An operator of unattended ice cream points in shopping centres, cinemas and play halls needs an automatic soft-serve vending kiosk. Buyers choose at a touch display, watch their cup being filled, and take it out themselves, often as children. One attendant refills and cleans each site, without special tools. The operator buys by framework tender, so every kiosk must be alike and pass acceptance on site.

The kiosk serves one flavour, with a choice of three jams and two dry toppings. It also sells small key-ring gifts. It reports its state by mobile network. If power to the machinery fails during a pour, the ice cream must stop flowing by itself. Nobody may reach the machinery or the food from the pickup opening.

It must take the operator's standard items:
- 32 inch landscape display: glass 755 x 440 mm, rear threads M6 at 400 x 200 mm, 9 kg
- 150 ml paper cup: rim 75 mm, base 56 mm, height 60 mm, nesting at 7 mm
- gifts: ring 24 mm inside, figure 18 mm thick, hanging length 105 mm, 18 g

The maker is a vending-equipment firm with sheet-metal, welding, coating, machining and assembly shops. Its regular suppliers cover castings, mouldings, extrusions, printed parts, plastics, refrigeration and electronics.

| Target | Value |
|---|---|
| Volume | 200 a year |
| Size over everything, width x depth x height | at most 1350 x 1050 x 2400 mm |
| Empty mass | at most 350 kg |
| Supply | 220 V single phase, 1500 W |
| Portions of 80 g per refill | at least 80 |
| Sale with one jam and one dry topping | at most 40 s |
| Filled cup | up to 0.3 kg |
| Stored mix / served ice cream | at most +5 °C / -5 °C or colder |
| Site | indoors, up to 32 °C |
| Force of any powered closure on a hand | at most 50 N |
| Gifts | four kinds, at least ten of each |
| Safety standard | IEC 60335-2-75 |

The designer's answer:

**What has to stand behind what**

The display fixes the width. Its 755 mm glass with a lit frame comes to 840 mm, so the main door is about 900 mm wide. The serving chamber behind that door needs its full width, so the gifts get their own 260 mm column on the right. The electrics go under them, behind a screwed guard in front and a locked door in the side. The body is 1160 mm wide.

The freezer's drive line fixes the depth. The chamber's rear wall stands 410 mm behind the door's face. Behind it come a 260 mm freezing cylinder, its 18 mm back, a 3 mm bracket and an 82 mm reducer, which end at 771 mm. A motor in line would add 237 mm and reach 1008 mm. With the door handle in front and the plug behind, that breaks the 1050 mm limit. I put the motor below, on a V-belt, and the body closes at 840 mm.

**Bringing one cup to every outlet**

A fixed cup under a cluster of outlets would need the least machinery, but the cup dropper and the ice cream nozzle alone stand 530 mm apart. The cup has to travel.

Front to back it must cover 300 mm, from the nozzle to the pickup box. A linear slide for that needs at least 345 mm of rail in a chamber 368 mm deep, and its front end would stand under the pickup box, where the hatch's gate has to hang. A swinging arm of 150 mm radius covers the same 300 mm from one pivot. The carrier therefore traverses 500 mm, lifts 185 mm and swings 180 degrees.

- **Traverse.** About 3.3 kg moves, cup included. At 2 m/s² that is 7 N plus friction, against 60 N rated. On a 20-tooth, 3 mm pulley, 60 N x 9.55 mm = 0.57 N m, and the stepper holds 1.2 N m. It runs on one size 15 profile rail.
- **Lift.** About 1.6 kg is 16 N, against 120 N rated. I use a Tr8 x 2 screw. An 8 mm lead would be faster, but its steep thread could let the cup sink without current. With the arm out sideways the lift rail sees about 1.4 N m. Over a 32 mm carriage that is 44 N, against a rating of 3.72 kN.
- **Swing.** Cup and arm have about 0.01 kg m². At 10 rad/s² that takes 0.1 N m, against 0.9 N m rated through a 3:1 belt. Two sealed bearings stand 54 mm apart.

The cup hangs by its rim in a stainless fork. Two pips 69.2 mm apart hold the 70 mm cup until it stands on the box floor and the fork has sunk about 3.3 mm. Then the fork leaves sideways.

**Freezing, scraping and shutting off**

The beater needs 37 N m at 175 rpm. A 750 W motor at 1400 rpm gives 5.1 N m. Through 2:1 and 4:1 that is 41 N m, or about 37 N m after losses. That leaves no margin: the torque has to be measured, and more would need a higher ratio. The reducer is rated 60 N m. At the 55 N m peak the shaft's 15 mm square sees 55,000 / (0.208 x 15³) = 78 MPa, under the 118 MPa (0.577 x 205) at which 304 stainless yields in shear.

Three loose acetal blades scrape the 100 mm bore and lift out for washing. Whatever passes the shaft seal drains to the drip tray, where the attendant sees it.

The mix tank holds 9.5 litres to the brim. Its mix isn't stirred, so the cooling tube runs under the floor and along both side walls, and the mix turns over as it sinks there. Tank and cylinder have separate valves. A regulator keeps the tank's loop from boiling below -4 °C. For a 32 °C site, a duct takes the condenser's air straight out through the rear panel.

An acetal piston of 26 mm shuts the outlet. At 0.5 bar the product pushes with 0.05 N/mm² x 531 mm² = 27 N. The actuator gives 400 N, which leaves 373 N for stiff ice cream and seals, whose drag is to be measured. Open, the piston stands 4 mm above the 18 mm port. Shut, it has emptied the spout and stops 2 mm over the nozzle. If the motor supply drops out, a capacitor module drives the 45 mm stroke shut in 3 s.

**A hatch that bars the machine when open**

A plain flap would leave a way past the cup to the carrier. I use a sliding shutter that carries an inner gate. Shut, the gate hangs below the delivery box and the arm can enter. As the shutter rises 195 mm, the gate closes the box's open side and the arm's slot. Just past halfway, about 87 mm is still free both under the shutter and over the gate, so the carrier moves only while the hatch reads shut.

At its rated torque the gear motor pushes 1 N m / 15 mm = 67 N, so its driver is limited to 30 N. A soft lip and a light curtain back that up.

**Making 200 a year**

At this volume the cabinet is laser-cut, folded and welded 1.5 mm steel, powder coated. This asks for straight bends, with one rolled radius for the upper corners. Sheet that touches the mix or the toppings is 304, and its weldments are passivated.

The cup dropper's three cams combine gear, shelf, blade and wedge. At 600 a year I print them in PA12 instead of making moulds. Shafts and housings are turned; the outlet door is milled acetal.

I buy motors, rails, valves, condensing unit, pumps, supplies, locks and castors. On an uneven floor two castors may carry 350 kg, so 175 kg each; they are rated 250 kg.

**Wiring, building, servicing**

The carrier's leads run in a drag chain along the bed, and the door's leads loop at its hinge. Jam rises through silicone hoses from pumps behind the bottles. The steel cabinet would smother the radio, so its antenna sits on the roof behind the sign.

The welded cabinet is coated first. Then the liner goes in from the front, and the condensing unit, motor and foamed freezer from the rear. Beater, outlet door, carrier and dispensers follow from the front; electrics, doors and rear panel come last.

For cleaning, the attendant opens the main door, whose switch cuts the motors' power while the buffer keeps the piston shut. The attendant then unscrews the piston's knurled link by hand, undoes four hand nuts, takes off the outlet door with its piston and draws the beater forward. A magnetic switch keeps it stopped while the outlet door is off. The piston's head is slotted to the rear, so it slides forward off the actuator's rod without power. Out of a closed socket the rod would have to run up 20 mm, with the 400 N actuator live beside the attendant's hands. Each topping bin comes away by thumb screws, and the nozzle with a common 2.5 mm hex key.

**Check against the brief**

The model that follows doesn't yet have the changes I call for to the hatch's gate and the main door's lock, which hold up its release.

| Target | Verdict |
|---|---|
| Size | Met: about 1210 x 940 x 2180 mm over keys, handle, plug and sign |
| Mass | Estimated at 280 kg; to be weighed |
| 1500 W | Missed at full beater torque: 750 W / 0.75 + 550 W compressor + 108 W screen, computer and lights = 1658 W, before the 24 V drives. The inverter's limit must come down, or the compressor must pause at beater peaks; which of the two still freezes to -5 °C has to be tried |
| 80 portions | Met: 80 x 80 g is 5.8 litres at 1.1 kg/l, and 90 cups fit |
| 40 s | To be tested: the moves, valve strokes, 5 ml of jam and two auger turns add up to 29 s, which leaves 11 s for the pour, or about 9 s once the gate closes first (195 mm at the shutter's 94 mm/s) |
| 0.3 kg cup | Met on all three axes: 7 of 60 N, 16 of 120 N and 0.1 of 0.9 N m |
| Temperatures | Set to +3 and -6 °C; to be tested at 32 °C with sales back to back |
| 50 N | Hatch set to 30 N; to be measured. Missed at the outlet's piston, which shuts with up to 400 N for 3 s after the main door opens: a lock must hold that door until the piston has shut |
| No reach from the pickup opening | Missed while the hatch is partly open. The gate needs a drive of its own, to close before the shutter opens and stay closed until it is shut; that costs a motor and part of the 11 s left for the pour. Fully open, the gate bars a hand. Two gaps about 15 mm wide in front of the box floor would let in the standard 12 mm finger probe, so two tongues on the floor's lip fold forward and close them from below. They lie 2 mm under the shutter's soft lip at its lowest, since a hole for the rack would let the probe in too. The widest way left past them is 10 mm, under the light curtain's bar; to be tested with the probe |
| Flow stops if power fails | The valve shuts in 3 s from its buffer; to be tested |
| Gifts | Met: four feeders of 13 turns, one gift a turn; the 18 mm figures hang at 26 mm pitch |
| Display and cup | Met: M6 holes at 400 x 200 mm; a 70.6 mm fork seat under the 75 mm rim |
| Buyer sees the cup fill | Not shown: the cup's rim is at 845 mm, 365 mm behind the door's face, and the clear pane ends at 938 mm. Sight lines from standing height have to be worked out, and the window raised if they're blocked |
| Mobile network, acceptance | 4G and a roof antenna are drawn; reception is to be tested, and the acceptance steps agreed with the operator |
| 220 V, IEC 60335-2-75 | The mains units are rated 230 V, and 220 V lies within the usual tolerance; the standard is to be tested, once the propane charge and the sparking parts near it are worked out |
| 200 a year | Not shown: no piece needs a press tool, but shop hours for about four kiosks a week have to be worked out |

Some weak spots are my own trade-offs. The slow lift screw takes 4.7 s to fetch a cup. A full cup stack stands about 215 mm out of its tube. The hatch rack's screw heads pass the delivery box by only 1.35 mm, so that assembly needs a gauge. The display's picture starts 1244 mm above the floor, which is high for children and wheelchair users. The buttons belong in its lowest band; whether that is low enough is still to be asked of the operator, and if not, the display must come down.

design.py (build123d, millimetres) builds the pieces and their assembly, and ends with product, the parts list, where each made piece names the folder of its shop programs. Its other words: bodies: what moves as one, the first standing still; joins: how the copies of a body hold; joints: a tree, each at 0 in the pose drawn; stops: copies that meet at the end of a range; couples: gears, screws, belts and cables; followers: pushed along until they touch; cables: drawn only; order: each copy with the way it comes from, and how far; show: about six seconds of the product at work; pushed: stays until it is moved on; bends: pressed aside as the other moves; yearly: how many are made in a year; spec: the ratings, loads, sizes and flows of such a product; drives: what moves each axis; tools: tool points with their payload. Part 1 of 6:

FILE: design.py
"""Soft-serve ice cream vending kiosk: x from the cabinet's left side, y back from the doors' face, z up from the floor."""

import math
from functools import cache

from build123d import *


# Cabinet
WIDTH, DEPTH, HEIGHT, CORNER = 1160, 840, 1830, 70
T = 1.5  # sheet of shell, doors and liner; every bend's inside radius is one thickness
EDGE_BREAK = 0.3  # the cut edges of large sheets are brushed round before folding and coating; drawn square
BASE, SKIRT, PLINTH_T = 127, 42, 2
FRONT, REAR, LIP, FOOT = 42, DEPTH - T, 35, 25  # the shell's two ends, the lips turned in there, and the flange on the plinth
EAVES, ROOF_SEAM = 1730, 100  # where the lips end; the walls meet the roof in a weld ground flush
SPLIT, SEAM = 900, 1054.5  # where the doors meet
CASTOR_H, CASTOR_PLATE, CASTOR_PITCH, PAD, PAD_T, BEAM = 77, 73, 58, 90, 8, 40
CASTOR_TRAIL, CASTOR_WHEEL = 36, 50
CASTOR_X, CASTOR_Y = (70, WIDTH - 70), (52, DEPTH - 52)
CASTORS = [(x, y) for y in CASTOR_Y for x in CASTOR_X]
REAR_SCREWS = [(x, z) for x in (20, SPLIT - 25) for z in (170, 680, 1190, 1700)]
REAR_VENTS, VENT = [(600, 275), (600, 1450)], (360, 270)
SIDE_VENT = (330, 255)  # in the left wall
CORD, CORD_END = (1030, 200), (900, DEPTH + 60, 18.5)
WAYS = [(700, 1000), (700, 480), (230, 290), (145, 335)]  # cable ways in the partition
SIGN_WAY, BAY_WAY, WAY_D = (560, 175), (1030, 680), 40  # a gland in the roof, a grommet in the gift bay's floor
LEAD_WAY_D, PIPE_WAY_D = 14, 20  # for single leads and for hoses
CLEAR = {3: 3.4, 4: 4.5, 5: 5.5, 6: 6.6, 8: 9}
PITCH = {3: 0.5, 4: 0.7, 5: 0.8, 6: 1, 8: 1.25, 10: 1}
PILOT = 3.3  # for 4.2 tapping screws

# Doors
DOOR_D, DOOR_FOOT, DOOR_GAP = 38, 130, 1.5
HINGE_X, HINGE_Y, LUG_T, PIN_COLLAR, PIN_D, PIN_L = 8.5, 30, 5, 3, 8, 11  # concealed lift-off hinges
HINGES = {"main door": (300, 980, 1650), "gift door": (1210, 1700), "column door": (220, 960)}
DOOR_SWING, FLAT_BAR, STILE_Z = 102.5, (15, 3), (200, 1720)
CATCHES = {"gift door": 1450, "column door": 600}  # tabs that the main door traps
LOCK, LOCK_REACH = (823, 920), 58
TONGUE_W, TONGUE_T, TONGUE_PLAY, KEEPER_T, DOOR_SENSOR = 30, 5, 1, 4, (SPLIT - 15, 820)
STIFFENER_X, STIFFENER_Z, LIFT_PLAY = SPLIT - 22, (140, 1820), 1  # a shut door rises this far before its lugs meet their stops
SIDE_Y, SIDE_Z, SIDE_D, SIDE_SWING = (270, 670), (252, 1160), 18, 108
SIDE_PIVOT, SIDE_LOCK, SIDE_REACH = (WIDTH - 9, SIDE_Y[1] - 9), (307, 716), 35
PIVOT_PLATES = (SIDE_Z[0] - 6, SIDE_Z[1] + 4)

# Lit trim
GLOW_T, FACE_T, GLOW_RIM, PANE_T, STRIP_W, STRIP_T = 12, 3, 4, 4, 8, 1.4
RING_W, GROOVE_DEPTH, FEED_D = 6, 3, 6  # strips stick on the sheet and shine forward
SCREEN, SCREEN_GLASS, SCREEN_BODY, SCREEN_BEZEL, SCREEN_D, VESA = (450, 1440), (755, 440), (725, 410), (832, 515), 45, (400, 200)
SCREEN_PICTURE = (698, 393)
WINDOW_X, WINDOW_Z, WINDOW_RIM = (60, 333, 487), (393, 853, 972), 34
HATCH, HATCH_OPEN, HATCH_FRAME = (658, 720), (160, 190), (212, 250)
GIFT_WINDOW, GIFT_OPEN = (1028, 1461), (168, 438)
PORT, PORT_OPEN, PORT_FRAME = (1031, 1139), (156, 96), (223, 158)
SIDE_WINDOW, SIDE_FRAME, SIDE_BAR = (422, 1438), (510, 492), (1422, 1500)
WORD_T, WORD_H, WORD_Z, ICE_X, CREAM_X = 15, 82, 256, 18, 200
EMBLEM, EMBLEM_SCALE = (380, 885), 0.5
SIGN_Y, SIGN_BACK_T, SIGN_RIM, SIGN_CONE = 110, 15, 15, (438, 1847)

# Hatch drive
SHUTTER_W, SHUTTER_Z, SHUTTER_T, SHUTTER_Y, HATCH_TRAVEL = 182, (612, 845), 3, 2 * T + 0.5, 195
GUIDE_Z = (SHUTTER_Z[0] + SHUTTER_Z[1] + HATCH_TRAVEL) / 2
GUIDE_X, GUIDE_L, GUIDE_T, GUIDE_PITCH = 101, 460, 8, 190
MODULE, BACKLASH, PINION_TEETH = 1.5, 0.3, 20
RACK_X, RACK_W, RACK_T, RACK_L, RACK_SCREWS = 726.5, 16, 9, 325, (6, 226)
PINION = (RACK_X - MODULE * PINION_TEETH / 2, SHUTTER_Z[0] + 65 * math.pi * MODULE)
BRIDGE_Y, BRIDGE_Z, BRIDGE_HALF = 28.5, (825, 1046), 120
FLAP_AXIS, FLAP_SIZE, FLAP_SWING = (5, 1204), (176, 116), 85

# Delivery box
BOX_X, BOX_Y, BOX_Z, BOX_LIP, ARM_SLOT = (577, 778), (18.5, 110.5), (626.5, 822), 18, (672, 651, 693)  # inside; the slot's end, floor and top
GATE_X, GATE_Y, GATE_Z, GATE_TAB, GATE_STILE = (573.5, 783), 115, (420, 623), 590, 22
CURTAIN, LIP_H, BOX_SENSOR = (126, 12, 10), 10, (65, 650)
BOX_TONGUES, BOX_TONGUE_Z = [(577, 600), (718, 741)], SHUTTER_Z[0] - LIP_H - 2  # they close the gaps beside the lower light curtain, under the shut shutter

# Gift bay
CHUTE = [(5, 1076), (150, 1076), (255, 1185), (720, 1185), (720, HEIGHT - T)]
GIFT_LEVELS, GIFT_X, GIFT_SHELF, GIFT_DROP = [(125, 1488), (75, 1715)], (75, 155), (220, 400), 55
HUB_Z, SET_SCREW_Z, INSERT_R = 3, 9, 7.5  # from a gear motor's face and axis
FEEDER_D, FEEDER_L, FEEDER_HUB, SPIRAL_WIRE, SPIRAL_PITCH, SPIRAL_TURNS = 8, 351, (18, 26), 2.5, 26, 13  # the spiral ends past its rod

# Frame and serving chamber
TUBE, POST_X, WALL, DECK, WALL_TOP, RAIL_L = 30, (55, 845), 410, 380, 1260, 335
POST_Y = (WALL + T - RAIL_L - TUBE / 2, WALL + T + TUBE / 2, WALL + T + RAIL_L + 1.5 * TUBE)
LINER_X = (38, 862)
MOTOR_SHELF, FREEZER_SHELF, SHELF_T = (570, 750, 585), (480, 750, 860), 3
TANK_NOTCH = (120, 340, 1215)  # the wall is cut down in front of the mix tank, for filling and scrubbing
DRIP_TRAY, DRIP_SIZE = (445, 352), (700, 88, 30)
CONDENSER, CONDENSER_HOLES, CONDENSER_FACE = (600, 555), (320, 380), (290, 215, 290)  # wide, from the middle, high
DUCT_W, DUCT_TOP, DUCT_SCREWS = 376, 425, [(x, DEPTH - 18) for x in (470, 730)]

# Freezer
FREEZER = (230, 960)
BARREL_Y, BARREL_L, BARREL_ID, BARREL_OD, FLANGE_T, STUD_PITCH = WALL - 2, 260, 100, 108, 8, 110
BACK_Y, BACK_D, BACK_T, BACK_PCD, BRACKET_W = BARREL_Y + BARREL_L, 150, 18, 130, 210
SHAFT_HOLE, CHAMBER_D, CHAMBER_Z, REGISTER_D, DRAIN_D = 22, 50, 4, 60, 10  # the drain chamber behind the seal; its bore also centres the reducer
NECK_Y, NECK_D, NECK_SPIGOT, NECK_SEAT = 640, 28, 20, 30
TANK_Y, TANK_Z, TANK_W, TANK_L, TANK_H, TANK_R = WALL + 2 * T + FLANGE_T, 1075, 200, 320, 152, 10
COIL_D, COIL_WALL, COIL_PITCH, COIL_TURNS, COIL_Y, FOAM_HALF = 8, 0.8, 18, 9.5, 440, 118
LOOP_Y, LOOP_R, LOOP_HALF, TAIL = 452, 22, 55, 190  # all four tube ends stand 72 out of the foam, to be brazed
LOOP_L, LOOP_RISE = 256, (54, 118)  # the tank's loop runs along both side walls at two heights
LOOP_SIDE, LOOP_WRAP = (TANK_W + COIL_D) / 2, TANK_R + T + COIL_D / 2
VALVES, VALVE_Y, VALVE_SCREWS = [(FREEZER[0] + u, 735) for u in (26, -26)], 430, (-7, 67)  # for the cylinder and the tank
BEATER_Y, BEATER_TIP, BEATER_HEX, BEATER_NECK, BEATER_AF, BEATER_SQUARE, END_FLOAT = 394, (12, 26), 230, (20, 71), 22, (15, 25), 2
BEATER_D, BEATER_WIRE, BEATER_LEAD, BEATER_TURNS, SPIRAL_Y, SPOKE_T = 92, 8, 118, 2, 421, 5
BLADE_L, BLADE_W, BLADE_T, BLADE_EDGE, BLADE_RAKE, BLADE_NOTCH, BLADE_PLAY = 88, 30, 5, (0.4, 10), 40, 6, 0.3
HEAD, HEAD_D, HEAD_SPIGOT, HEAD_PORT, HEAD_GROOVE = 140, 65, (99.7, 6), (18, -36), (106.6, 2)
PISTON_D, PISTON_L, PISTON_Z, PISTON_SEAL, PISTON_PIN, DRAW = 26, 160, 892, 55, 150, 45  # shut, it has emptied the spout; the actuator's end switch stops it 2 over the nozzle
OUTLET_RECESS, RETAINER = (29.8, 20.5), (26.1, 29.7, 17)  # the outlet's O-ring stays in the door, so that no seal crosses the port
NOZZLE_T, NOZZLE_PITCH, ACTUATOR_EYE, LINK_SHOULDER, LINK_L = 4, 44, 1242, 25, 35
MAGNET, MAGNET_SEAT, MAGNET_X, HEAD_SWITCH = (10, 3), 9.9, 62, (FREEZER[0] + 82, FREEZER[1])  # no beater without the dispensing door
REDUCER_Y, REDUCER_L, REDUCER_RATIO, BELT_Y = BACK_Y + BACK_T + SHELF_T, 82, 4, 796
SMALL_PULLEY, LARGE_PULLEY, MOTOR_H, MOTOR_FEET = 80, 160, 80, (125, 100)
BEATER_MOTOR = (430, MOTOR_SHELF[2] + MOTOR_H)
GUARD_X, GUARD_Y, GUARD_Z, GUARD_LIP = (130, 510), (773, 828), (552, 1055), 20
GUARD_SCREWS = [(x, shelf[2] - 17) for shelf in (MOTOR_SHELF, FREEZER_SHELF) for x in (GUARD_X[0] + 20, GUARD_X[1] - 20)]
GUARD_COVER_SCREWS = [(x, z) for x in (GUARD_X[0] - 11, GUARD_X[1] + 11) for z in (GUARD_Z[0] + 50, GUARD_Z[1] - 50)]
SPEED_SENSOR = (FREEZER[0] + 56, FREEZER[1])  # it counts the holes in the large pulley's web

# Cup carrier
PIVOT, ARM_R, TRAVERSE, LIFT, SWING = (FREEZER[0], 215), 150, (-50, 450), 185, 180
NOZZLE_Y = PIVOT[1] + ARM_R
BED_X, BED_Y, BED_Z, BED_T = (45, 790), (175, 297), DECK + T, 8
BED_TOP, BLOCK_X, RAIL15_L, RAIL15_H = BED_Z + BED_T, -45, 562, 28
RAIL15_X = PIVOT[0] + BLOCK_X + sum(TRAVERSE) / 2
BELT_LINE, IDLER_X, DRIVE_X, BELT_Z = PIVOT[1] + 46, 70, 739, 402.5
IDLER_TOP = BED_TOP + 6
SADDLE_Z, SADDLE_T = BED_TOP + RAIL15_H, 6
COLUMN_X, COLUMN_W, COLUMN_T, COLUMN_TOP = -75, 60, 10, 821
SCREW_X, LIFT_MOTOR_Z, MOUNT_X, MOUNT_T = -40, 490, (COLUMN_X, -15), 8
BLOCK_Z, RAIL12_L, RAIL12_H, CHEEK_T = 600, 230, 13, 5
PLATE_Z, PLATE_T, PLATE_X, PLATE_Y = 565, 10, (COLUMN_X + RAIL12_H + CHEEK_T, 31), (-86, 46)
HOUSING_D, HOUSING_L, HOUSING_FLANGE, HOUSING_PCD = 30, 60, (48, 5), 39
SHAFT_Z, ARM_Z, ARM_T, SWING_C, SWING_TEETH, FLAG_R = 547, 654, 6, 58.6, (20, 60), 33
FORK_REACH, FORK_PIPS, WITHDRAW = 28, (22, 69.2), 120  # the fork sets the cup down and leaves it sideways
COVER_X, COVER_Y, COVER_RISE, COVER_SCREWS = (220, 790), (248, 315), 38, [(x, 288) for x in (250, 470, 690)]
CHAIN_X, CHAIN_Y, CHAIN_D, CHAIN_R = (325, 640), 145, 20, 27
CUP_RIM, CUP_TOP, CUP_FOOT, CUP_H, CUP_BEAD, CUP_NEST, CUPS = 75, 70, 56, 60, 2.5, 7, 90

# Dispensers
DROPPER, DROPPER_Z, RING_TEETH, CAM_TEETH, CAM_SHELF, COVER_Z = (760, 300), 930, 66, 18, 18, 30
CAM_BLADE, CAM_REST = CAM_SHELF + CUP_NEST - 0.5, 220  # the cams stop when the sensor has seen a cup fall
CAM_R = MODULE * (RING_TEETH + CAM_TEETH) / 2
CAM_ANGLES, POST_ANGLES, POST_R, CUP_TUBE, STAY_Z = (90, 210, 330), (30, 150, 270), 62, (84, 3, 400), 1240  # 460 stays free over the tube, for sleeves of 50 cups
BIN_X, BIN_Z, BIN_W, BIN_L, BIN_H, BIN_R, BIN_SLOPE, BIN_GAP, SPOUT_L = (475, 555), 1010, 76, 110, 190, 15, 21, 4.5, 135
FUNNEL, FUNNEL_D, FUNNEL_Z, TOPPING_Z = (515, 305), (36, 136), (900, 985), 925
JAM_X, JAM_Y, HOSE_D, HOSE_Z, PUMP_Z, PUMP_EARS = (365, 392, 419), 315, 14, 1030, 388.5, 68
PUMP_BARBS = [(-17.5, -17.5), (17.5, -17.5)]  # inlet, outlet
BOTTLES = [(x, 300) for x in (135, 250, 365)]
PUMP_X, PUMP_PLATE_X, PUMP_PLATE_T = [x - PUMP_BARBS[0][0] for x, y in BOTTLES], (100, 435), 2  # each pump sucks straight from its bottle, and pushes the jam up

# Electrics
TRAY_X, TRAY_Y, TRAY_Z = SPLIT + 20, (310, 630), (290, 1120)
DIN_RAILS = {"DIN rail": (470, 1060, 290), "Short DIN rail": (545, 352, 130)}  # y, z, long
UNITS = {"Motion supply": (385, 880, 115, 215, 30), "Light supply": (550, 880, 97, 159, 30), "Inverter": (372, 410, 85, 145, 125),
         "Computer": (520, 470, 150, 80, 35)}  # y, z, wide, high, deep
STOP, STOP_SIZE, STOP_WAY = (120, 1000), (66, 66, 55), (190, 1000)  # on the partition, just inside the main door
ANTENNA, ANTENNA_SIZE, ANTENNA_STUD = (820, 713), (80, 15), (12, 14)  # on the roof, behind the sign
SMA_SOCKETS, SMA_SIZE, COAX_D, COAX_CLIPS = [(62, 4), (62, 24)], (6.35, 9), 2.8, (1150, 1420, 1690)  # SMA 1/4-36, on the computer's cover
MAINS_SCREWS, MAINS_WAY = [(84, z) for z in (200, 500, 740, 1055)], (1090, 980)
BOARD, BOARD_SIZE, BOARD_HOLES, STANDOFF = (470, 645), (240, 160, 1.6), [(u, v) for u in (-114, 0, 114) for v in (-74, 74)], 10

CLIP_H, CORD_LANE, DOOR_LANE, COLUMN_LANE = 16.5, 770, 46, -12  # looms run this far off their wall, at these places
PLUGS = {"supply": (-88, 62), "stop": (-62, 62), "gifts": (-28, 62), "rear": (60, 62),
         "carrier": (-80, -62), "traverse": (-36, -62), "door": (24, -62), "freezer": (58, -62), "computer": (90, -62)}  # on the board

X, Y, Z = Vector(1, 0, 0), Vector(0, 1, 0), Vector(0, 0, 1)
CUT = Mode.SUBTRACT

# Each sheet's earth stud, masked against the powder: where its head lies and which way it points
EARTH_STUDS = {"Partition": ((SPLIT - T, 670, 1080), X), "Electrical tray": ((TRAY_X, 608, 1010), X), "Rear panel": ((800, DEPTH, 520), -Y),
               "Hatch backplate": ((HATCH[0] - 135, T, 700), Y), "Gift door": ((WIDTH - 17, 22, SEAM + DOOR_GAP), Z),
               "Column door": ((WIDTH - 50, 20, SEAM - DOOR_GAP), -Z), "Side door": ((WIDTH - 10.5, SIDE_Y[1], 1000), -Y)}


# ---------------------------------------------------------------- Sketches and features

def outline(*corners):
    """A face through corners (u, v) or (u, v, radius)."""
    marks = []
    for i, corner in enumerate(corners):
        p, before, after = (Vector(*c[:2]) for c in (corner, corners[i - 1], corners[(i + 1) % len(corners)]))
        a, b, r = (before - p).normalized(), (after - p).normalized(), corner[2] if len(corner) > 2 else 0
        half = math.acos(max(-1, min(1, a.dot(b)))) / 2
        marks.append((p + a * (r / math.tan(half)), p + (a + b).normalized() * (r / math.sin(half) - r), p + b * (r / math.tan(half))) if r > 0 else (p, None, p))
    edges = []
    for (start, middle, end), following in zip(marks, marks[1:] + marks[:1]):
        if middle is not None:
            edges.append(Edge.make_three_point_arc(start, middle, end))
        if (following[0] - end).length > 1e-6:
            edges.append(Edge.make_line(end, following[0]))
    face = Face(Wire(edges))
    return face if face.normal_at().Z > 0 else -face


def rect(u0, u1, v0, v1, r=0):
    return outline((u0, v0, r), (u1, v0, r), (u1, v1, r), (u0, v1, r))


def panel(centre, size, r=0, grow=0):
    (u, v), (w, h) = centre, size
    return rect(u - w / 2 - grow, u + w / 2 + grow, v - h / 2 - grow, v + h / 2 + grow, r and r + grow)


def disc(d, centre=(0, 0)):
    return Face(Wire.make_circle(d / 2, Plane((*centre, 0))))


def merged(*faces):
    """One face from faces that overlap."""
    return faces[0].fuse(*faces[1:]).clean().faces()[0]


def folded(path, t, radius=None):
    """The section of a bent sheet: one face runs along the path, the metal lies to its left. A third number is that bend's inside radius."""
    points = [Vector(*p[:2]) for p in path]
    lefts = [Z.cross(b - a).normalized() for a, b in zip(points, points[1:])]
    near, far = [path[0]], [tuple(points[0] + lefts[0] * t)[:2]]
    for corner, p, a, b in zip(path[1:], points[1:], lefts, lefts[1:]):
        r, turns_left = corner[2] if len(corner) > 2 else radius or t, a.cross(b).Z > 0
        q = p + (a + b) * (t / (1 + a.dot(b)))
        near.append((p.X, p.Y, r + t * turns_left))
        far.append((q.X, q.Y, r + t * (not turns_left)))
    return outline(*near, path[-1], tuple(points[-1] + lefts[-1] * t)[:2], *far[::-1])


def gear(teeth):
    """An involute wheel of 20 degrees with a tooth on +x."""
    pitch = MODULE * teeth / 2
    base, root, tip = pitch * math.cos(math.radians(20)), pitch - 1.25 * MODULE, pitch + MODULE
    involute = lambda r: math.tan(a := math.acos(min(1, base / r))) - a
    half = lambda r: (math.pi * MODULE - BACKLASH) / (4 * pitch) + involute(pitch) - involute(r)
    radii = [root, *(max(base, root + 0.4) + (tip - max(base, root + 0.4)) * k / 3 for k in range(4))]
    flank = [(r, -half(r)) for r in radii] + [(r, half(r)) for r in radii[::-1]]
    return outline(*[(r * math.cos(a + math.tau * k / teeth), r * math.sin(a + math.tau * k / teeth)) for k in range(teeth) for r, a in flank])


def d_hole(d, flat):
    return (disc(d) - rect(flat, d, -d, d)).faces()[0]


def polar(r, angles, centre=(0, 0)):
    return [(centre[0] + r * math.cos(math.radians(a)), centre[1] + r * math.sin(math.radians(a))) for a in angles]


def hexagon(flats):
    return outline(*polar(flats / math.sqrt(3), range(0, 360, 60)))


def grid(centre, pitch):
    return [(centre[0] + i * pitch[0] / 2, centre[1] + k * pitch[1] / 2) for i in (-1, 1) for k in (-1, 1)]


def row(middle, pitch, count):
    return [middle + pitch * (k - (count - 1) / 2) for k in range(count)]


def slab(faces, axis, start, end, mode=Mode.ADD):
    """Extrudes sketches along "x" (drawn in y, z), "y" (drawn in x, z) or "z"."""
    plane, way = {"x": (Plane.YZ, X), "y": (Plane.XZ, Y), "z": (Plane.XY, Z)}[axis]
    place = Location(way * min(start, end)) * plane.location
    faces = faces if isinstance(faces, list) else faces.faces()
    add([Solid.extrude(face.moved(place), way * abs(end - start)) for face in faces], mode=mode)


def holes(centres, d, axis, start, end):
    slab([disc(d, c) for c in centres], axis, start, end, CUT)


def block(x0, x1, y0, y1, z0, z1, mode=Mode.ADD):
    slab(rect(x0, x1, y0, y1), "z", z0, z1, mode)


def turned(profile, mode=Mode.ADD):
    """Revolves (radius, z) corners about z."""
    add(Solid.revolve(outline(*profile).moved(Plane.XZ.location), 360, Axis.Z), mode=mode)


def tapped(centres, d, axis, mouth, depth):
    """Blind holes: the thread, then the tap drill's run-out with its point. A negative depth goes against the axis."""
    way, core = {"x": X, "y": Y, "z": Z}[axis] * math.copysign(1, depth), (d - PITCH[d]) / 2
    deep = abs(depth) + 3 * PITCH[d]
    tool = Solid.revolve(outline((0, 0), (d / 2, 0), (d / 2, abs(depth)), (core, abs(depth)), (core, deep), (0, deep + 0.6 * core)).moved(Plane.XZ.location), 360, Axis.Z)
    add([tool.moved(at({"x": (mouth, u, v), "y": (u, mouth, v), "z": (u, v, mouth)}[axis], way)) for u, v in centres], mode=CUT)


def at(point, way=Z, x=None):
    """A place with its z along way."""
    return Location(Plane(origin=point, z_dir=way, x_dir=x if x is not None else Y if abs(way.X) > 0.9 else X))


def earth_hole(name):
    add(Solid.make_cylinder(2, T).moved(at(*EARTH_STUDS[name])), mode=CUT)


def thread(d, start, end, male=False, pitch=None):
    return {"male": male, "d": d, "pitch": pitch or PITCH[d], "from": list(start), "to": list(end)}


# ---------------------------------------------------------------- Cabinet

def vent_slots(centre):
    return [panel((u, v), (78, 10), 5) for u in row(centre[0], 90, 4) for v in row(centre[1], 14, 19)]


def side_field(low, high):
    """What the side window's frame leaves open between two heights."""
    return (side_shape(-38) & rect(0, DEPTH, low, high)).faces()[0]


def side_shape(grow):
    (y, z), w, h = SIDE_WINDOW, SIDE_FRAME[0] / 2 + grow, SIDE_FRAME[1] / 2 + grow
    r, waist = 50 + grow, 50 + grow / 4
    return outline((y - w + waist, z - h, r), (y + w - waist, z - h, r), (y + w, z - 85, 150), (y + w, z + h - 90 - grow / 3, r + 40), (y + w - waist, z + h, r),
                   (y - w + waist, z + h, r), (y - w, z + h - 90 - grow / 3, r + 40), (y - w, z - 85, 150))


SIDE_FIELDS = [(0, SIDE_BAR[0]), (SIDE_BAR[1], HEIGHT)]
SIDE_SCREWS = [*grid(SIDE_WINDOW, (350, SIDE_FRAME[1] - 38)), *[(y, sum(SIDE_BAR) / 2) for y in row(SIDE_WINDOW[0], SIDE_FRAME[0] - 38, 2)]]
SIDE_FEED = (SIDE_WINDOW[0], SIDE_WINDOW[1] - SIDE_FRAME[1] / 2 + 6)
SHELF_SCREWS = [(y + k, z - 14) for y, z in GIFT_LEVELS for k in (40, 200, 360)]
TRAY_SCREWS = grid((sum(TRAY_Y) / 2, sum(TRAY_Z) / 2), (TRAY_Y[1] - TRAY_Y[0] + 24, 780))
SIGN_BOLTS = [(x, SIGN_Y + 35) for x in (250, 640, 1010)]
STOP_SCREWS = [(STOP[0], z) for z in row(STOP[1], STOP_SIZE[1] + 14, 2)]


def strip_slots(strips):
    """Slots for light strips (u, v, length, angle)."""
    return [panel((0, 0), (length + 14, STRIP_W + 4), 3).moved(Location((u, v, 0), angle)) for u, v, length, angle in strips]


@cache
def make_plinth():
    edge = 2 * PLINTH_T
    with BuildPart() as plinth:
        slab(folded([(WIDTH, BASE - SKIRT), (WIDTH, BASE), (0, BASE), (0, BASE - SKIRT)], PLINTH_T), "y", edge, DEPTH - edge)
        slab(folded([(DEPTH, BASE - SKIRT), (DEPTH, BASE), (0, BASE), (0, BASE - SKIRT)], PLINTH_T), "x", edge, WIDTH - edge)
        for y in (0, DEPTH - PLINTH_T):  # ears close the corners
            block(0.5, WIDTH - 0.5, y, y + PLINTH_T, BASE - SKIRT, BASE - 2 * edge)
        holes(grid(CONDENSER, CONDENSER_HOLES), CLEAR[8], "z", 0, BASE)
        holes(DUCT_SCREWS, CLEAR[4], "z", 0, BASE)
    return plinth.part


def tip(strip, end):
    """Where a light strip's leads are soldered; end is -1 or 1."""
    u, v, length, angle = strip
    return polar(end * (length / 2 - 3), (angle,), (u, v))[0]


def square_tube(side, wall, length):
    with BuildPart() as tube:
        slab(panel((0, 0), (side, side), 2 * wall) - panel((0, 0), (side - 2 * wall, side - 2 * wall), wall), "z", 0, length)
    return tube.part


@cache
def make_base_beam():
    return square_tube(BEAM, 2, WIDTH - 10)


@cache
def make_castor_pad():
    with BuildPart() as pad:
        slab(panel((0, 0), (PAD, PAD), 6), "z", 0, PAD_T)
        holes(grid((0, 0), (CASTOR_PITCH, CASTOR_PITCH)), 8, "z", 0, PAD_T)
    return pad.part


def shoulder(path, x0, x1):
    """A wall's rounded top, with reliefs where its lips end."""
    slab(folded(path, T, CORNER - T), "y", FRONT, REAR)
    for y in (FRONT, REAR - 3 * T):
        block(x0, x1, y, y + 3 * T, EAVES, EAVES + T, CUT)


@cache
def make_left_wall():
    with BuildPart() as wall:
        slab(folded([(LIP, REAR), (0, REAR), (0, FRONT), (LIP, FRONT)], T), "z", BASE + 2 * T, EAVES)
        slab(folded([(0, BASE + FOOT), (0, BASE), (FOOT, BASE)], T), "y", FRONT + 2 * T, REAR - 2 * T)
        shoulder([(ROOF_SEAM, HEIGHT), (0, HEIGHT), (0, EAVES)], 0, T)
        slab(vent_slots((SIDE_VENT[0], SIDE_VENT[1] + 40)), "x", 0, T, CUT)
        holes([s for s in REAR_SCREWS if s[0] < LIP], PILOT, "y", REAR - T, REAR)
    return wall.part


@cache
def make_right_wall():
    with BuildPart() as wall:
        slab(folded([(WIDTH - LIP, FRONT), (WIDTH, FRONT), (WIDTH, REAR), (WIDTH - LIP, REAR)], T), "z", BASE + 2 * T, EAVES)
        slab(folded([(WIDTH - FOOT, BASE), (WIDTH, BASE), (WIDTH, BASE + FOOT)], T), "y", FRONT + 2 * T, REAR - 2 * T)
        shoulder([(WIDTH, EAVES), (WIDTH, HEIGHT), (WIDTH - ROOF_SEAM, HEIGHT)], WIDTH - T, WIDTH)
        door = rect(SIDE_Y[0] - 2, SIDE_Y[1] + 3.5, SIDE_Z[0] - 2, SIDE_Z[1] + 2, 1)
        slab([door, *[side_field(*f) for f in SIDE_FIELDS], disc(FEED_D, SIDE_FEED)], "x", WIDTH - T, WIDTH, CUT)
        holes(SIDE_SCREWS, CLEAR[5], "x", WIDTH - T, WIDTH)
    return wall.part


@cache
def make_roof():
    with BuildPart() as roof:
        block(ROOF_SEAM, WIDTH - ROOF_SEAM, FRONT, REAR, HEIGHT - T, HEIGHT)
        holes(SIGN_BOLTS, CLEAR[6], "z", HEIGHT - T, HEIGHT)
        holes([SIGN_WAY, ANTENNA], 12.3, "z", HEIGHT - T, HEIGHT)
    return roof.part


@cache
def make_header():
    with BuildPart() as header:
        slab(outline((T, EAVES), (WIDTH - T, EAVES), (WIDTH - T, HEIGHT - T, CORNER - T), (T, HEIGHT - T, CORNER - T)), "y", 0, T)
    return header.part


@cache
def make_partition():
    with BuildPart() as partition:
        slab(folded([(SPLIT - LIP, FRONT), (SPLIT, FRONT), (SPLIT, REAR), (SPLIT - LIP, REAR)], T), "z", BASE, EAVES)
        block(SPLIT - T, SPLIT, FRONT + 6, REAR - 6, EAVES, HEIGHT - T)
        holes(WAYS, WAY_D, "x", SPLIT - T, SPLIT)
        holes([STOP_WAY], LEAD_WAY_D, "x", SPLIT - T, SPLIT)
        holes(SHELF_SCREWS + TRAY_SCREWS + STOP_SCREWS, PILOT, "x", SPLIT - T, SPLIT)
        holes(MAINS_SCREWS, CLEAR[4], "x", SPLIT - T, SPLIT)
        earth_hole("Partition")
        holes([s for s in REAR_SCREWS if s[0] > LIP], PILOT, "y", REAR - T, REAR)
        holes([DOOR_SENSOR], 12.3, "y", FRONT, FRONT + T)
    return partition.part


@cache
def make_rear_panel():
    with BuildPart() as cover:
        slab(rect(6, SPLIT - 14, BASE + 5, EAVES + 25, 5), "y", REAR, DEPTH)
        slab([slot for vent in REAR_VENTS for slot in vent_slots(vent)], "y", REAR, DEPTH, CUT)
        holes(REAR_SCREWS, CLEAR[4], "y", REAR, DEPTH)
        earth_hole("Rear panel")
    return cover.part


@cache
def make_bay_back():  # carries the cord, so that the rear panel comes off without it
    with BuildPart() as back:
        slab(rect(SPLIT - 11, WIDTH - 6, BASE + 5, EAVES + 25, 5) - disc(20.5, CORD), "y", REAR, DEPTH)
    return back.part


@cache
def make_mains_guard():  # shuts the electrical bay behind the column door
    right = WIDTH - LIP - 1
    with BuildPart() as guard:
        slab(folded([(SPLIT, FRONT + 52), (SPLIT, FRONT), (right, FRONT), (right, FRONT + 20)], T), "z", DOOR_FOOT, CHUTE[0][1] - 3)
        holes(MAINS_SCREWS, PILOT, "x", SPLIT, SPLIT + T)
        holes([MAINS_WAY], LEAD_WAY_D, "y", FRONT, FRONT + T)
    return guard.part


@cache
def make_gift_chute():
    with BuildPart() as chute:
        slab(folded(CHUTE, T), "x", SPLIT, WIDTH - T)
        for x0, x1 in ((SPLIT, SPLIT + 35), (WIDTH - 40, WIDTH)):  # a tongue reaches into the door
            block(x0, x1, 0, FRONT + 4, 0, HEIGHT, CUT)
        slab(rect(SPLIT, WIDTH, EAVES, HEIGHT) - outline((0, 0), (WIDTH - T, 0), (WIDTH - T, HEIGHT - T, CORNER - T), (0, HEIGHT - T)), "y", 700, DEPTH, CUT)
        holes([BAY_WAY], WAY_D, "z", CHUTE[2][1] - 1, CHUTE[2][1] + 5)
    return chute.part


# ---------------------------------------------------------------- Inner frame and serving chamber

LINER_SCREWS = [(x, z) for x in POST_X for z in (450, 830, 1230)]
DECK_SCREWS = [(x, POST_Y[0]) for x in (150, 750)]
BED_BOLTS = [(x, y) for x in (280, 660) for y in (BED_Y[0] + 11, BED_Y[1] - 11)]
HOME_SENSOR = (PIVOT[0] + TRAVERSE[0] - 88, PIVOT[1] - 26)
DECK_WAY = (CHAIN_X[0] - 30, CHAIN_Y)
FLANGE_SCREWS = [(FREEZER[0] + u, FREEZER[1] - 82) for u in (-45, 45)]
HEAD_STUDS = grid(FREEZER, (STUD_PITCH, STUD_PITCH))
DROPPER_SCREWS = grid((DROPPER[0], 1095), (132, 200))
TOPPING_SCREWS = [(x, TOPPING_Z - 20) for x in (400, 560)]
BIN_EARS, BIN_REST = [(u, BIN_H + 26) for u in (-22, 22)], (28, -10)
BIN_SCREWS, BIN_SPACERS = ([(x + u, BIN_Z + v) for x in BIN_X for u, v in spots] for spots in (BIN_EARS, [*BIN_EARS, BIN_REST]))
HOSE_WAYS = [(x, HOSE_Z) for x in JAM_X]
PUMP_PLATE_SCREWS = [(x, MOTOR_SHELF[2] - 18) for x in row(sum(PUMP_PLATE_X) / 2, 135, 3)]
LEAD_WAYS = {"dropper": (DROPPER[0] - 120, DROPPER_Z - 20), "actuator": (365, 1180), "light": (90, 1120), "drain": (125, 425)}
CHAMBER_LIGHT, BAY_LIGHT = (110, 950, 300, 90), (1030, 1500, 300, 90)
WALL_SENSOR = (DROPPER[0], 830)  # sees a cup fall
WORM_HOLES = grid((-11, 0), (48, 30))
FOOT_BOLTS = [(FREEZER[0] + u, REDUCER_Y + 32) for u in (-88, 88)]
DRAIN = (FREEZER[0], BACK_Y + BACK_T / 2)
VALVE_BOLTS = [(x, z + v) for x, z in VALVES for v in VALVE_SCREWS]
SWITCH_SCREWS = [(HEAD_SWITCH[0], z) for z in row(HEAD_SWITCH[1], 30, 2)]
MOTOR_Y = REDUCER_Y + REDUCER_L
MOTOR_BOLTS = grid((BEATER_MOTOR[0], MOTOR_Y - 100), MOTOR_FEET)


@cache
def make_wall_post():
    with BuildPart() as post:
        add(square_tube(TUBE, T, WALL_TOP - BASE))
        holes([(0, z - BASE) for x, z in LINER_SCREWS[:3]], PILOT, "y", -TUBE, 0)
    return post.part


@cache
def make_rear_post():
    return square_tube(TUBE, T, FREEZER_SHELF[2] - BASE)


@cache
def make_deck_leg():
    return square_tube(TUBE, T, DECK - BASE)


@cache
def make_side_rail():
    return square_tube(TUBE, T, RAIL_L)


@cache
def make_bearer():
    with BuildPart() as bearer:
        add(square_tube(TUBE, T, POST_X[1] - POST_X[0] - TUBE))
        holes([(0, x - POST_X[0] - TUBE / 2) for x, y in DECK_SCREWS], PILOT, "y", 0, TUBE)
    return bearer.part


def shelf_channel(y0, y1, z):
    slab(folded([(y1, z - TUBE), (y1, z), (y0, z), (y0, z - TUBE)], SHELF_T), "x", POST_X[0] + TUBE / 2, POST_X[1] - TUBE / 2)
    holes(GUARD_SCREWS, 5.4, "y", y1 - SHELF_T, y1)


@cache
def make_motor_shelf():
    with BuildPart() as shelf:
        shelf_channel(*MOTOR_SHELF)
        slab([panel(c, (50, CLEAR[8]), CLEAR[8] / 2) for c in MOTOR_BOLTS], "z", 0, HEIGHT, CUT)  # the motor slides to tighten the belt
        holes(PUMP_PLATE_SCREWS, 5.4, "y", MOTOR_SHELF[0], MOTOR_SHELF[0] + SHELF_T)
    return shelf.part


@cache
def make_freezer_shelf():
    with BuildPart() as shelf:
        shelf_channel(*FREEZER_SHELF)
        slab([panel(c, (CLEAR[8], 17), CLEAR[8] / 2) for c in FOOT_BOLTS], "z", 0, HEIGHT, CUT)
        holes([DRAIN], LEAD_WAY_D, "z", 0, HEIGHT)
        slab(panel((BEATER_MOTOR[0], MOTOR_Y - 81), (120, 100), 10), "z", 0, HEIGHT, CUT)  # over the motor's terminal box
    return shelf.part


@cache
def make_liner():
    nose = FRONT + T
    with BuildPart() as liner:
        slab(folded([(nose, DECK - 25), (nose, DECK), (WALL + T, DECK), (WALL + T, WALL_TOP)], T), "x", *LINER_X)
        wall = ("y", WALL, WALL + T)
        holes([FREEZER], BARREL_OD + 1, *wall)
        slab(rect(*TANK_NOTCH, HEIGHT, 10), *wall, CUT)
        holes([*HEAD_STUDS, WALL_SENSOR], CLEAR[8], *wall)
        holes(FLANGE_SCREWS, CLEAR[6], *wall)
        holes(LINER_SCREWS + VALVE_BOLTS + [(x + v, BIN_Z + u) for x in BIN_X for u, v in WORM_HOLES], CLEAR[4], *wall)
        holes([(x, BIN_Z) for x in BIN_X] + list(LEAD_WAYS.values()), LEAD_WAY_D, *wall)
        holes(HOSE_WAYS, PIPE_WAY_D, *wall)
        holes(BIN_SPACERS, 7.1, *wall)
        holes(DROPPER_SCREWS + TOPPING_SCREWS + SWITCH_SCREWS, PILOT, *wall)
        deck = ("z", DECK, DECK + T)
        holes(DECK_SCREWS, CLEAR[4], *deck)
        holes(BED_BOLTS, CLEAR[6], *deck)
        holes([HOME_SENSOR], 12, *deck)
        holes([DECK_WAY], WAY_D, *deck)
        slab(panel((DRIVE_X, BELT_LINE), (60, 60), 3), *deck, CUT)
    return liner.part


@cache
def make_drip_tray():
    (w, d, h), t = DRIP_SIZE, 1
    with BuildPart() as tray:  # its corners are welded shut; the beads are left out
        slab(folded([(-w / 2, h), (-w / 2, 0), (w / 2, 0), (w / 2, h)], t), "y", 2 * t - d / 2, d / 2 - 2 * t)
        slab(folded([(-d / 2, h), (-d / 2, 0), (d / 2, 0), (d / 2, h)], t), "x", 2 * t - w / 2, w / 2 - 2 * t)
    return tray.part


@cache
def make_air_duct():  # leads the condenser's warm air straight out through the rear vent
    (x0, x1), y0, y1, (w, back, h) = row(CONDENSER[0], DUCT_W, 2), CONDENSER[1] + CONDENSER_FACE[1] + 0.5, REAR - 0.5, CONDENSER_FACE
    with BuildPart() as duct:
        slab(folded([(x0, y1), (x0, y0), (x1, y0), (x1, y1)], T), "z", BASE + 2 * T, DUCT_TOP - 2 * T)
        slab(folded([(y1, DUCT_TOP), (y0, DUCT_TOP), (y0, BASE), (y1, BASE)], T), "x", x0 + 2 * T, x1 - 2 * T)
        slab(rect(*row(CONDENSER[0], w - 8, 2), BASE + 12, BASE + h - 6, 5), "y", y0, y0 + T, CUT)
        holes(DUCT_SCREWS, PILOT, "z", BASE, BASE + T)
    return duct.part


# ---------------------------------------------------------------- Doors

def window_shape(grow):
    (x0, x1, x2), (z0, z1, z2), g = WINDOW_X, WINDOW_Z, grow
    return outline((x0 - g, z0 - g, 60 + g), (x2 + g, z0 - g, 60 + g), (x2 + g, z1 + g, 56 + g), (x1 + g, z1 + g, 12 - g), (x1 + g, z2 + g, 56 + g), (x0 - g, z2 + g, 56 + g))


def cone_shape(grow=0, k=1):
    """The leaning cone with its three scoops, from the tip's lowest point."""
    scoops = [disc(2 * (r * k + grow), (u * k, v * k)) for u, v, r in ((15, 239, 65), (82, 242, 71), (125, 202, 62))]
    g = grow
    wafer = outline((-28 * k - g, -62 * k - 3.2 * g, 27 * k + g), (130 * k + g, 165 * k - g / 2), (60 * k, 230 * k), (-28 * k - g, 215 * k))
    return merged(wafer, *scoops)


def letter(name, x, z, w, h):
    """A heavy capital, as the word blocks are cut."""
    marks = {"I": [(0, 0, 4), (1, 0, 4), (1, 1, 4), (0, 1, 4)],
             "C": [(0, 0, 32), (1, 0, 12), (1, 0.36, 2), (0.62, 0.36, 5), (0.62, 0.64, 5), (1, 0.64, 2), (1, 1, 12), (0, 1, 32)],
             "E": [(0, 0, 4), (1, 0, 4), (1, 0.26, 2), (0.66, 0.26, 3), (0.66, 0.39, 3), (0.88, 0.39, 2), (0.88, 0.61, 2), (0.66, 0.61, 3), (0.66, 0.74, 3), (1, 0.74, 2), (1, 1, 4), (0, 1, 4)],
             "R": [(0, 0, 4), (0.42, 0, 2), (0.46, 0.26, 2), (0.62, 0, 3), (1, 0, 3), (1, 0.22, 2), (0.78, 0.42, 3), (0.93, 0.56, 8), (0.93, 1, 22), (0, 1, 4)],
             "A": [(0, 0, 3), (0.4, 0, 2), (0.42, 0.2, 2), (0.58, 0.2, 2), (0.6, 0, 2), (1, 0, 3), (0.8, 1, 4), (0.2, 1, 4)],
             "M": [(0, 0, 4), (0.31, 0, 2), (0.33, 0.36, 1.5), (0.46, 0.08, 2), (0.54, 0.08, 2), (0.67, 0.36, 1.5), (0.69, 0, 2), (1, 0, 4), (1, 1, 4), (0.66, 1, 3), (0.5, 0.68, 2), (0.34, 1, 3), (0, 1, 4)]}[name]
    return outline(*[(x + u * w, z + v * h, r) for u, v, r in marks])


WORDS = {"ICE": (ICE_X, [(0, 47), (44, 63), (102, 62)]), "CREAM": (CREAM_X, [(0, 68), (63, 77), (137, 64), (194, 84), (272, 94)])}
WORD_STEMS = {"ICE": (23, 66, 122), "CREAM": (24, 82, 158, 236, 287, 351)}
WORD_SCREWS = {word: [(WORDS[word][0] + WORD_STEMS[word][k], WORD_Z + 11) for k in stems] for word, stems in (("ICE", (0, 2)), ("CREAM", (0, 2, 5)))}
EMBLEM_SCREWS = [(EMBLEM[0] + u, EMBLEM[1] + v) for u, v in ((4, 28), (66, 104))]
SCREEN_SCREWS = [(x, z) for x in row(SCREEN[0], SCREEN_BEZEL[0] - 36, 2) for z in row(SCREEN[1], 200, 3)]
WINDOW_SCREWS = [(WINDOW_X[0] + 17, 470), (WINDOW_X[0] + 17, 890), (200, WINDOW_Z[2] - 17), (400, WINDOW_Z[1] - 17), (WINDOW_X[2] - 17, 460), (275, WINDOW_Z[0] + 17)]
GUIDE_SCREWS = [(x, GUIDE_Z - v) for x in row(HATCH[0], 2 * GUIDE_X, 2) for v in (0, GUIDE_PITCH)]
GUIDE_STUDS = [(x, GUIDE_Z + GUIDE_PITCH) for x in row(HATCH[0], 2 * GUIDE_X, 2)]
BRIDGE_STUDS = grid((HATCH[0], sum(BRIDGE_Z) / 2), (2 * BRIDGE_HALF + 30, 180))
BOX_STUDS = [(BRIDGE_STUDS[-1][0], z) for z in (680, 790)]
GATE_SCREWS = [(GATE_TAB - 6, z) for z in (SHUTTER_Z[0] + 6, SHUTTER_Z[1] - 7)]
CURTAINS = [(HATCH[0] + 1, z) for z in (BOX_Z[0] - 10.5, BOX_Z[1] + 10.5)]
CURTAIN_SCREWS = [(u, z) for x, z in CURTAINS for u in row(x, CURTAIN[0] - 26, 2)]
HATCH_SENSORS = [(HATCH[0] - 60, z) for z in (SHUTTER_Z[1] + 5, SHUTTER_Z[1] + HATCH_TRAVEL - 7)]  # uncovered only when shut; covered only when open
WORD_STRIPS = {word: [(WORDS[word][0] + u, WORD_Z + 49, 50, 90) for u in stems] for word, stems in WORD_STEMS.items()}
EMBLEM_STRIP = (EMBLEM[0] + 24, EMBLEM[1] + 88, 100, 70)
DOOR_STRIPS = [*WORD_STRIPS["ICE"], *WORD_STRIPS["CREAM"], EMBLEM_STRIP]
HATCH_RING, PORT_RING, RING_INSET = (180, 242), (208, 116), 5
RINGS = {"Screen": panel(SCREEN, SCREEN_BEZEL, 45, -RING_INSET), "Window": window_shape(-RING_INSET), "Hatch": panel(HATCH, HATCH_RING, 10),
         "Port": panel(PORT, PORT_RING, 10), "Side": side_shape(-6)}  # a light strip runs all round each frame, on this line
FEEDS = {"Screen": (SCREEN[0], SCREEN[1] - SCREEN_BEZEL[1] / 2 + RING_INSET), "Window": (WINDOW_X[2] - RING_INSET, 640),
         "Hatch": (HATCH[0], HATCH[1] - HATCH_RING[1] / 2), "Port": (PORT[0] + PORT_RING[0] / 2, PORT[1])}
PORT_SCREWS = [(x, PORT[1] - 68) for x in row(PORT[0], 160, 2)]
FLAP_SCREWS = [(x, FLAP_AXIS[1] + 9) for x in row(PORT[0], 110, 2)]


def lock_hole(centre):
    return (disc(19.3, centre) & panel(centre, (16.3, 30))).faces()[0]


@cache
def make_main_door():
    right, edge = SPLIT - DOOR_GAP, 2 * T
    with BuildPart() as door:
        slab(outline((0, DOOR_FOOT + edge), (right - edge, DOOR_FOOT + edge), (right - edge, HEIGHT), (0, HEIGHT, CORNER)), "y", 0, T)
        slab(folded([(right - 20, 0), (right, 0), (right, DOOR_D)], T), "z", DOOR_FOOT + edge, HEIGHT)
        slab(folded([(0, DOOR_FOOT + 20), (0, DOOR_FOOT), (DOOR_D, DOOR_FOOT)], T), "x", 0, right - edge)
        slab([panel(SCREEN, SCREEN_BODY, 3, 1), window_shape(-WINDOW_RIM), panel(HATCH, HATCH_OPEN, 3), lock_hole(LOCK)], "y", 0, T, CUT)
        holes([FEEDS["Screen"], FEEDS["Window"], FEEDS["Hatch"], *[tip(strip, -1) for strip in DOOR_STRIPS]], FEED_D, "y", 0, T)
        holes(SCREEN_SCREWS + WINDOW_SCREWS, CLEAR[5], "y", 0, T)  # the long acrylic frames grow with heat
        holes(GUIDE_SCREWS + EMBLEM_SCREWS + WORD_SCREWS["ICE"] + WORD_SCREWS["CREAM"], CLEAR[4], "y", 0, T)
    return door.part


@cache
def make_main_door_rim():
    with BuildPart() as rim:
        slab(folded([(SPLIT - DOOR_GAP - 2 * T, HEIGHT), (0, HEIGHT), (0, DOOR_FOOT + 2 * T)], T, CORNER - T), "y", T, DOOR_D)
    return rim.part


@cache
def make_door_stiffener():  # backs the lock's edge from corner to corner
    return square_tube(TUBE, 2, STIFFENER_Z[1] - STIFFENER_Z[0])


@cache
def make_gift_door():
    left, foot, edge = SPLIT + DOOR_GAP, SEAM + DOOR_GAP, 2 * T
    with BuildPart() as door:
        slab(outline((left + edge, foot + edge), (WIDTH, foot + edge), (WIDTH, HEIGHT, CORNER), (left + edge, HEIGHT)), "y", 0, T)
        slab(folded([(left, DOOR_D), (left, 0), (left + 20, 0)], T), "z", foot + edge, HEIGHT)
        slab(folded([(0, foot + 20), (0, foot), (DOOR_D, foot)], T), "x", left + edge, WIDTH)
        slab([panel(GIFT_WINDOW, GIFT_OPEN, 10), panel(PORT, PORT_OPEN, 4), disc(FEED_D, FEEDS["Port"])], "y", 0, T, CUT)
        holes(PORT_SCREWS + FLAP_SCREWS, CLEAR[4], "y", 0, T)
        earth_hole("Gift door")
    return door.part


@cache
def make_gift_door_rim():
    with BuildPart() as rim:
        slab(folded([(WIDTH, SEAM + DOOR_GAP + 2 * T), (WIDTH, HEIGHT), (SPLIT + DOOR_GAP + 2 * T, HEIGHT)], T, CORNER - T), "y", T, DOOR_D)
    return rim.part


@cache
def make_column_door():
    left, top, edge = SPLIT + DOOR_GAP, SEAM - DOOR_GAP, 2 * T
    with BuildPart() as door:
        slab(folded([(left, DOOR_D), (left, 0), (WIDTH, 0), (WIDTH, DOOR_D)], T), "z", DOOR_FOOT + edge, top - edge)
        slab(folded([(DOOR_D, top), (0, top), (0, DOOR_FOOT), (DOOR_D, DOOR_FOOT)], T), "x", left + edge, WIDTH - edge)
        earth_hole("Column door")
    return door.part


@cache
def make_side_door():
    (y0, y1), (z0, z1), back, edge = SIDE_Y, SIDE_Z, WIDTH - SIDE_D, 2 * T
    with BuildPart() as door:
        slab(folded([(back, y0), (WIDTH, y0), (WIDTH, y1), (back, y1)], T), "z", z0 + edge, z1 - edge)
        slab(folded([(back, z0), (WIDTH, z0), (WIDTH, z1), (back, z1)], T), "y", y0 + edge, y1 - edge)
        slab(lock_hole(SIDE_LOCK), "x", WIDTH - T, WIDTH, CUT)
        holes([SIDE_PIVOT], 6.4, "z", z0, z1)
        earth_hole("Side door")
    return door.part


def flat_bar(length):
    with BuildPart() as bar:
        slab(panel((0, 0), FLAT_BAR), "z", 0, length)
    return bar.part


@cache
def make_hinge_stile():
    return flat_bar(STILE_Z[1] - STILE_Z[0])


@cache
def make_side_jamb():
    return flat_bar(PIVOT_PLATES[1] - PIVOT_PLATES[0] - 3)


@cache
def make_hinge_bracket():  # about its pin
    back = FRONT - FLAT_BAR[1] - HINGE_Y
    with BuildPart() as bracket:
        slab(merged(disc(13), outline((0, -6.5), (26, -6.5, 6), (26, back), (13, back), (13, 5, 2), (0, 5))), "z", 0, LUG_T)
        holes([(0, 0)], 6, "z", 0, LUG_T)
    return bracket.part


HINGE_PIN = [(0, -LUG_T), (2.6, -LUG_T), (2.97, 0.5 - LUG_T), (2.97, 0), (6, 0), (6, PIN_COLLAR), (PIN_D / 2 - 0.2, PIN_COLLAR),
             (PIN_D / 2 - 0.2, PIN_COLLAR + PIN_L - 2), (PIN_D / 2 - 1.2, PIN_COLLAR + PIN_L), (0, PIN_COLLAR + PIN_L)]


@cache
def make_hinge_pin():
    with BuildPart() as pin:
        turned(HINGE_PIN)
    return pin.part

@cache
def make_hinge_lug():  # about its pin
    side, face = T - HINGE_X, T - HINGE_Y
    with BuildPart() as lug:
        slab(outline((side, 7, 3), (side, face + 3), (side + 3, face), (22, face), (7, 7, 5)), "z", 0, LUG_T)
        holes([(0, 0)], PIN_D, "z", 0, LUG_T)
    return lug.part


@cache
def make_lift_stop():  # about its pin; it covers the lug until the door stands open, so a shut door cannot be lifted off
    back = FRONT - FLAT_BAR[1] - HINGE_Y
    with BuildPart() as stop:
        slab(outline((13, back), (13, 2, 3), (9, -2, 3), (9, -26, 3), (26, -26, 3), (26, back)), "z", 0, LUG_T)
    return stop.part


@cache
def make_door_catch():
    with BuildPart() as catch:
        slab(rect(-18, 12, -45, 45, 3), "y", DOOR_D, FRONT)
    return catch.part


@cache
def make_pivot_plate():
    with BuildPart() as plate:
        slab(outline((-11, -14, 4), (WIDTH - T - SIDE_PIVOT[0], -14), (WIDTH - T - SIDE_PIVOT[0], 30), (-11, 30, 4)), "z", 0, 3)
        holes([(0, 0)], 6.1, "z", 0, 3)
    return plate.part


@cache
def make_side_keeper():
    with BuildPart() as keeper:
        slab(folded([(WIDTH - T, SIDE_Y[0] - 32), (WIDTH - T, SIDE_Y[0] - 6), (WIDTH - SIDE_D, SIDE_Y[0] - 6), (WIDTH - SIDE_D, SIDE_Y[0] + 12)], 2), "z", SIDE_LOCK[1] - 30, SIDE_LOCK[1] + 30)
    return keeper.part


@cache
def make_main_keeper():  # backs the partition's lip
    with BuildPart() as keeper:
        slab(rect(SPLIT - LIP, SPLIT - 2 * T, LOCK[1] - 70, LOCK[1] + 70, 3), "y", FRONT + T, FRONT + T + KEEPER_T)
    return keeper.part


def lock_tongue(reach):
    with BuildPart() as tongue:
        slab(rect(-12, reach, -TONGUE_W / 2, TONGUE_W / 2, 10) - panel((0, 0), (8.3, 8.3)), "z", 0, TONGUE_T)
    return tongue.part


@cache
def make_main_tongue():
    return lock_tongue(LOCK_REACH)


@cache
def make_side_tongue():
    return lock_tongue(SIDE_REACH)


@cache
def make_screen_rail():
    leg = SCREEN_BEZEL[1] / 2 - 6
    with BuildPart() as rail:
        slab(folded([(T, leg + 25), (T, leg), (SCREEN_D, leg), (SCREEN_D, -leg), (T, -leg), (T, -leg - 25)], 2), "x", -20, 20)
        holes([(0, z) for z in row(0, VESA[1], 2)], CLEAR[6], "y", SCREEN_D, SCREEN_D + 2)
    return rail.part


# ---------------------------------------------------------------- Lit trim: an opal frame that glows at its edges, and a coloured face glued on it

def band(name, width):
    outer, inner = (Face(RINGS[name].outer_wire().offset_2d(side * width / 2)) for side in (1, -1))
    return outer - inner


def diffuser(name, shape, screws):
    with BuildPart() as frame:
        slab(shape, "y", -GLOW_T, 0)
        slab(band(name, RING_W + 2), "y", -GROOVE_DEPTH, 0, CUT)
        holes(screws, 4, "y", -GLOW_T, 0)
    return frame.part


def facing(shape):
    with BuildPart() as face:
        slab(shape, "y", -GLOW_T - FACE_T, -GLOW_T)
    return face.part


def pane(shape, screws=(), leads=(), t=PANE_T):
    with BuildPart() as glass:
        slab(shape, "y", T, T + t)
        if screws:
            holes(screws, CLEAR[4], "y", T, T + t)
            holes(leads, 14, "y", T, T + t)
    return glass.part


@cache
def make_screen_diffuser():
    return diffuser("Screen", panel(SCREEN, SCREEN_BEZEL, 45, GLOW_RIM) - panel(SCREEN, SCREEN_GLASS, 8, 1), SCREEN_SCREWS)


@cache
def make_screen_bezel():
    return facing(panel(SCREEN, SCREEN_BEZEL, 45) - panel(SCREEN, SCREEN_GLASS, 8, 1))


@cache
def make_window_diffuser():
    return diffuser("Window", window_shape(GLOW_RIM) - window_shape(-WINDOW_RIM), WINDOW_SCREWS)


@cache
def make_window_bezel():
    return facing(window_shape(0) - window_shape(-WINDOW_RIM))


@cache
def make_window_pane():
    return pane(window_shape(0), WINDOW_SCREWS, [FEEDS["Window"]])


@cache
def make_hatch_diffuser():
    return diffuser("Hatch", panel(HATCH, HATCH_FRAME, 6, GLOW_RIM) - panel(HATCH, HATCH_OPEN, 3), GUIDE_SCREWS)


@cache
def make_hatch_bezel():
    return facing(panel(HATCH, HATCH_FRAME, 6) - panel(HATCH, HATCH_OPEN, 3, GLOW_RIM))


@cache
def make_port_diffuser():
    return diffuser("Port", panel(PORT, PORT_FRAME, 10, GLOW_RIM) - panel(PORT, PORT_OPEN, 4), PORT_SCREWS + FLAP_SCREWS)
